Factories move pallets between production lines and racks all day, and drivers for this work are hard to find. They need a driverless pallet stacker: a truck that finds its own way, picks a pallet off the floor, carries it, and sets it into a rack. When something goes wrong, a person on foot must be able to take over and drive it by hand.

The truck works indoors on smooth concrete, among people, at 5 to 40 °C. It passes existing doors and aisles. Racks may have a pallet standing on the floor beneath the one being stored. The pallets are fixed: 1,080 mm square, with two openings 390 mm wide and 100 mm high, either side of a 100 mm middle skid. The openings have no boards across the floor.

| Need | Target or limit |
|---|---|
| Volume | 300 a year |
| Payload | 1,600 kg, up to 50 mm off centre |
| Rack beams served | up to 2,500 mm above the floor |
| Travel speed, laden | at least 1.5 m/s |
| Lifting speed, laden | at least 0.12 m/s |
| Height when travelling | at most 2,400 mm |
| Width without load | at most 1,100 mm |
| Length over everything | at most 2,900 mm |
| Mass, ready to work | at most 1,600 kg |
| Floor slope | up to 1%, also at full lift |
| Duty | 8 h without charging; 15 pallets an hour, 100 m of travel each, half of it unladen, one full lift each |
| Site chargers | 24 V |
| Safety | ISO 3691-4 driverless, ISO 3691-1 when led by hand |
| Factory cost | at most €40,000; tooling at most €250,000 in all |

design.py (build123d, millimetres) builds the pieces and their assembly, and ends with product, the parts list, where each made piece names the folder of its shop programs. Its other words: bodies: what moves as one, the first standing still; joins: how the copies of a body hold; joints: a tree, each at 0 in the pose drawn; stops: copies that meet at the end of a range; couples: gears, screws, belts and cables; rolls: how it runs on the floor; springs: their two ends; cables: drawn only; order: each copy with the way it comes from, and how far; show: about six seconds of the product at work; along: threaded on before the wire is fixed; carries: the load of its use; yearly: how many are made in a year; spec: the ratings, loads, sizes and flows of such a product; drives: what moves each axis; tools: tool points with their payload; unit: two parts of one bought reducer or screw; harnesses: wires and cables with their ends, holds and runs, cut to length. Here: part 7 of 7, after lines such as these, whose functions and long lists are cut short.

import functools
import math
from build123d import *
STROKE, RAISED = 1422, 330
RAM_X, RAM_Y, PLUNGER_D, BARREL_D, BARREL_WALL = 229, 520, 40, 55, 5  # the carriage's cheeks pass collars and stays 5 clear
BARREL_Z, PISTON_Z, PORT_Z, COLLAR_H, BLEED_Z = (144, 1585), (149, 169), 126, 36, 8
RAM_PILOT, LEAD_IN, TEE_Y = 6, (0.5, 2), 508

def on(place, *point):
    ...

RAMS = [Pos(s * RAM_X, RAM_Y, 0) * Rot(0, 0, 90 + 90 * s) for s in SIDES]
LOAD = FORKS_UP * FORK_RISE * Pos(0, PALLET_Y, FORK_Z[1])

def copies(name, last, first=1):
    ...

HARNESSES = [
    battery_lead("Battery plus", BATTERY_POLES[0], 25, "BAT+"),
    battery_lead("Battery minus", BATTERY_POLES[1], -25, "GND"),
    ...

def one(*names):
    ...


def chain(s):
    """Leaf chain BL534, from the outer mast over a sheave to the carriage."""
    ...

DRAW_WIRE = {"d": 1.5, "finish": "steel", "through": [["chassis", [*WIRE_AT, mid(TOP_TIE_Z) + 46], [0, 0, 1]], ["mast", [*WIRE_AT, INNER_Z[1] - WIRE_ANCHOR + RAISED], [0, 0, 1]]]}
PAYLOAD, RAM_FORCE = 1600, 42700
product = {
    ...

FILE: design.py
    "drives": [
        # 9.2 N m x 22.8 x 0.93; 1.7 m/s is 141 rpm at the wheel
        {"joint": "drive wheel", "by": one("Traction stator", "Traction rotor"), "rated": 195, "peak": 450, "speed": 847, "brake": True, "with": "steering"},
        # 1.1 N m x 45 x 84/18 x 0.87
        {"joint": "steering", "by": one("Steering motor", "Steering shaft"), "rated": 200, "peak": 380, "speed": 75},
        # two 40 mm plungers at 170 and 180 bar, fed with 11 l/min; what brakes it is the check valve, and gravity lowers it
        {"joint": "mast", "by": one("Ram foot", "Plunger"), "rated": RAM_FORCE, "peak": 45200, "speed": 73, "brake": True}],
    "tools": [{"on": "Fork top-1", "at": list(LOAD.position), "payload_kg": PAYLOAD}],
    "carries": [{"on": copies("Fork top", 2), "newtons": round(PAYLOAD * 9.81)}],
    "cables": [chain(1), chain(-1), DRAW_WIRE], "harnesses": HARNESSES,
    "show": [
        {"move": {"drive wheel": -300}, "seconds": 1.2}, {"move": {"mast": 900}, "seconds": 2}, {"move": {"mast": -250}, "seconds": 2},
        {"move": {"drive wheel": 0, "mast": 0}, "seconds": 1.2}, {"move": {"steering": 70, "tiller swivel": 70, "tiller arm": 40}, "seconds": 1},
        {"move": {"steering": 0, "tiller swivel": 0, "tiller arm": 0}, "seconds": 1}],
    "spec": {"grams": 1370000, "volts": 24, "mates": [["Screen bracket-1", "VESA 75"]], "loads": [{"in": "Ram barrel-1", "bar": 180}],
             "flows": [{"of": "oil", "bar": 180, "in": [0, TEE_Y - 12, PORT_Z], "out": [24, TEE_Y, PORT_Z], "bore": 5},
                       {"of": "oil", "bar": 180, "in": list(on(RAMS[0], 53, 0, PORT_Z)), "out": [RAM_X, RAM_Y, PISTON_Z[0] + 20], "bore": 5}],
             "work": [{"drive": "mast", "by": "fluid", "out": "forks", "travel": STROKE, "newtons": round(PAYLOAD * 9.81), "rated": RAM_FORCE}]},
}
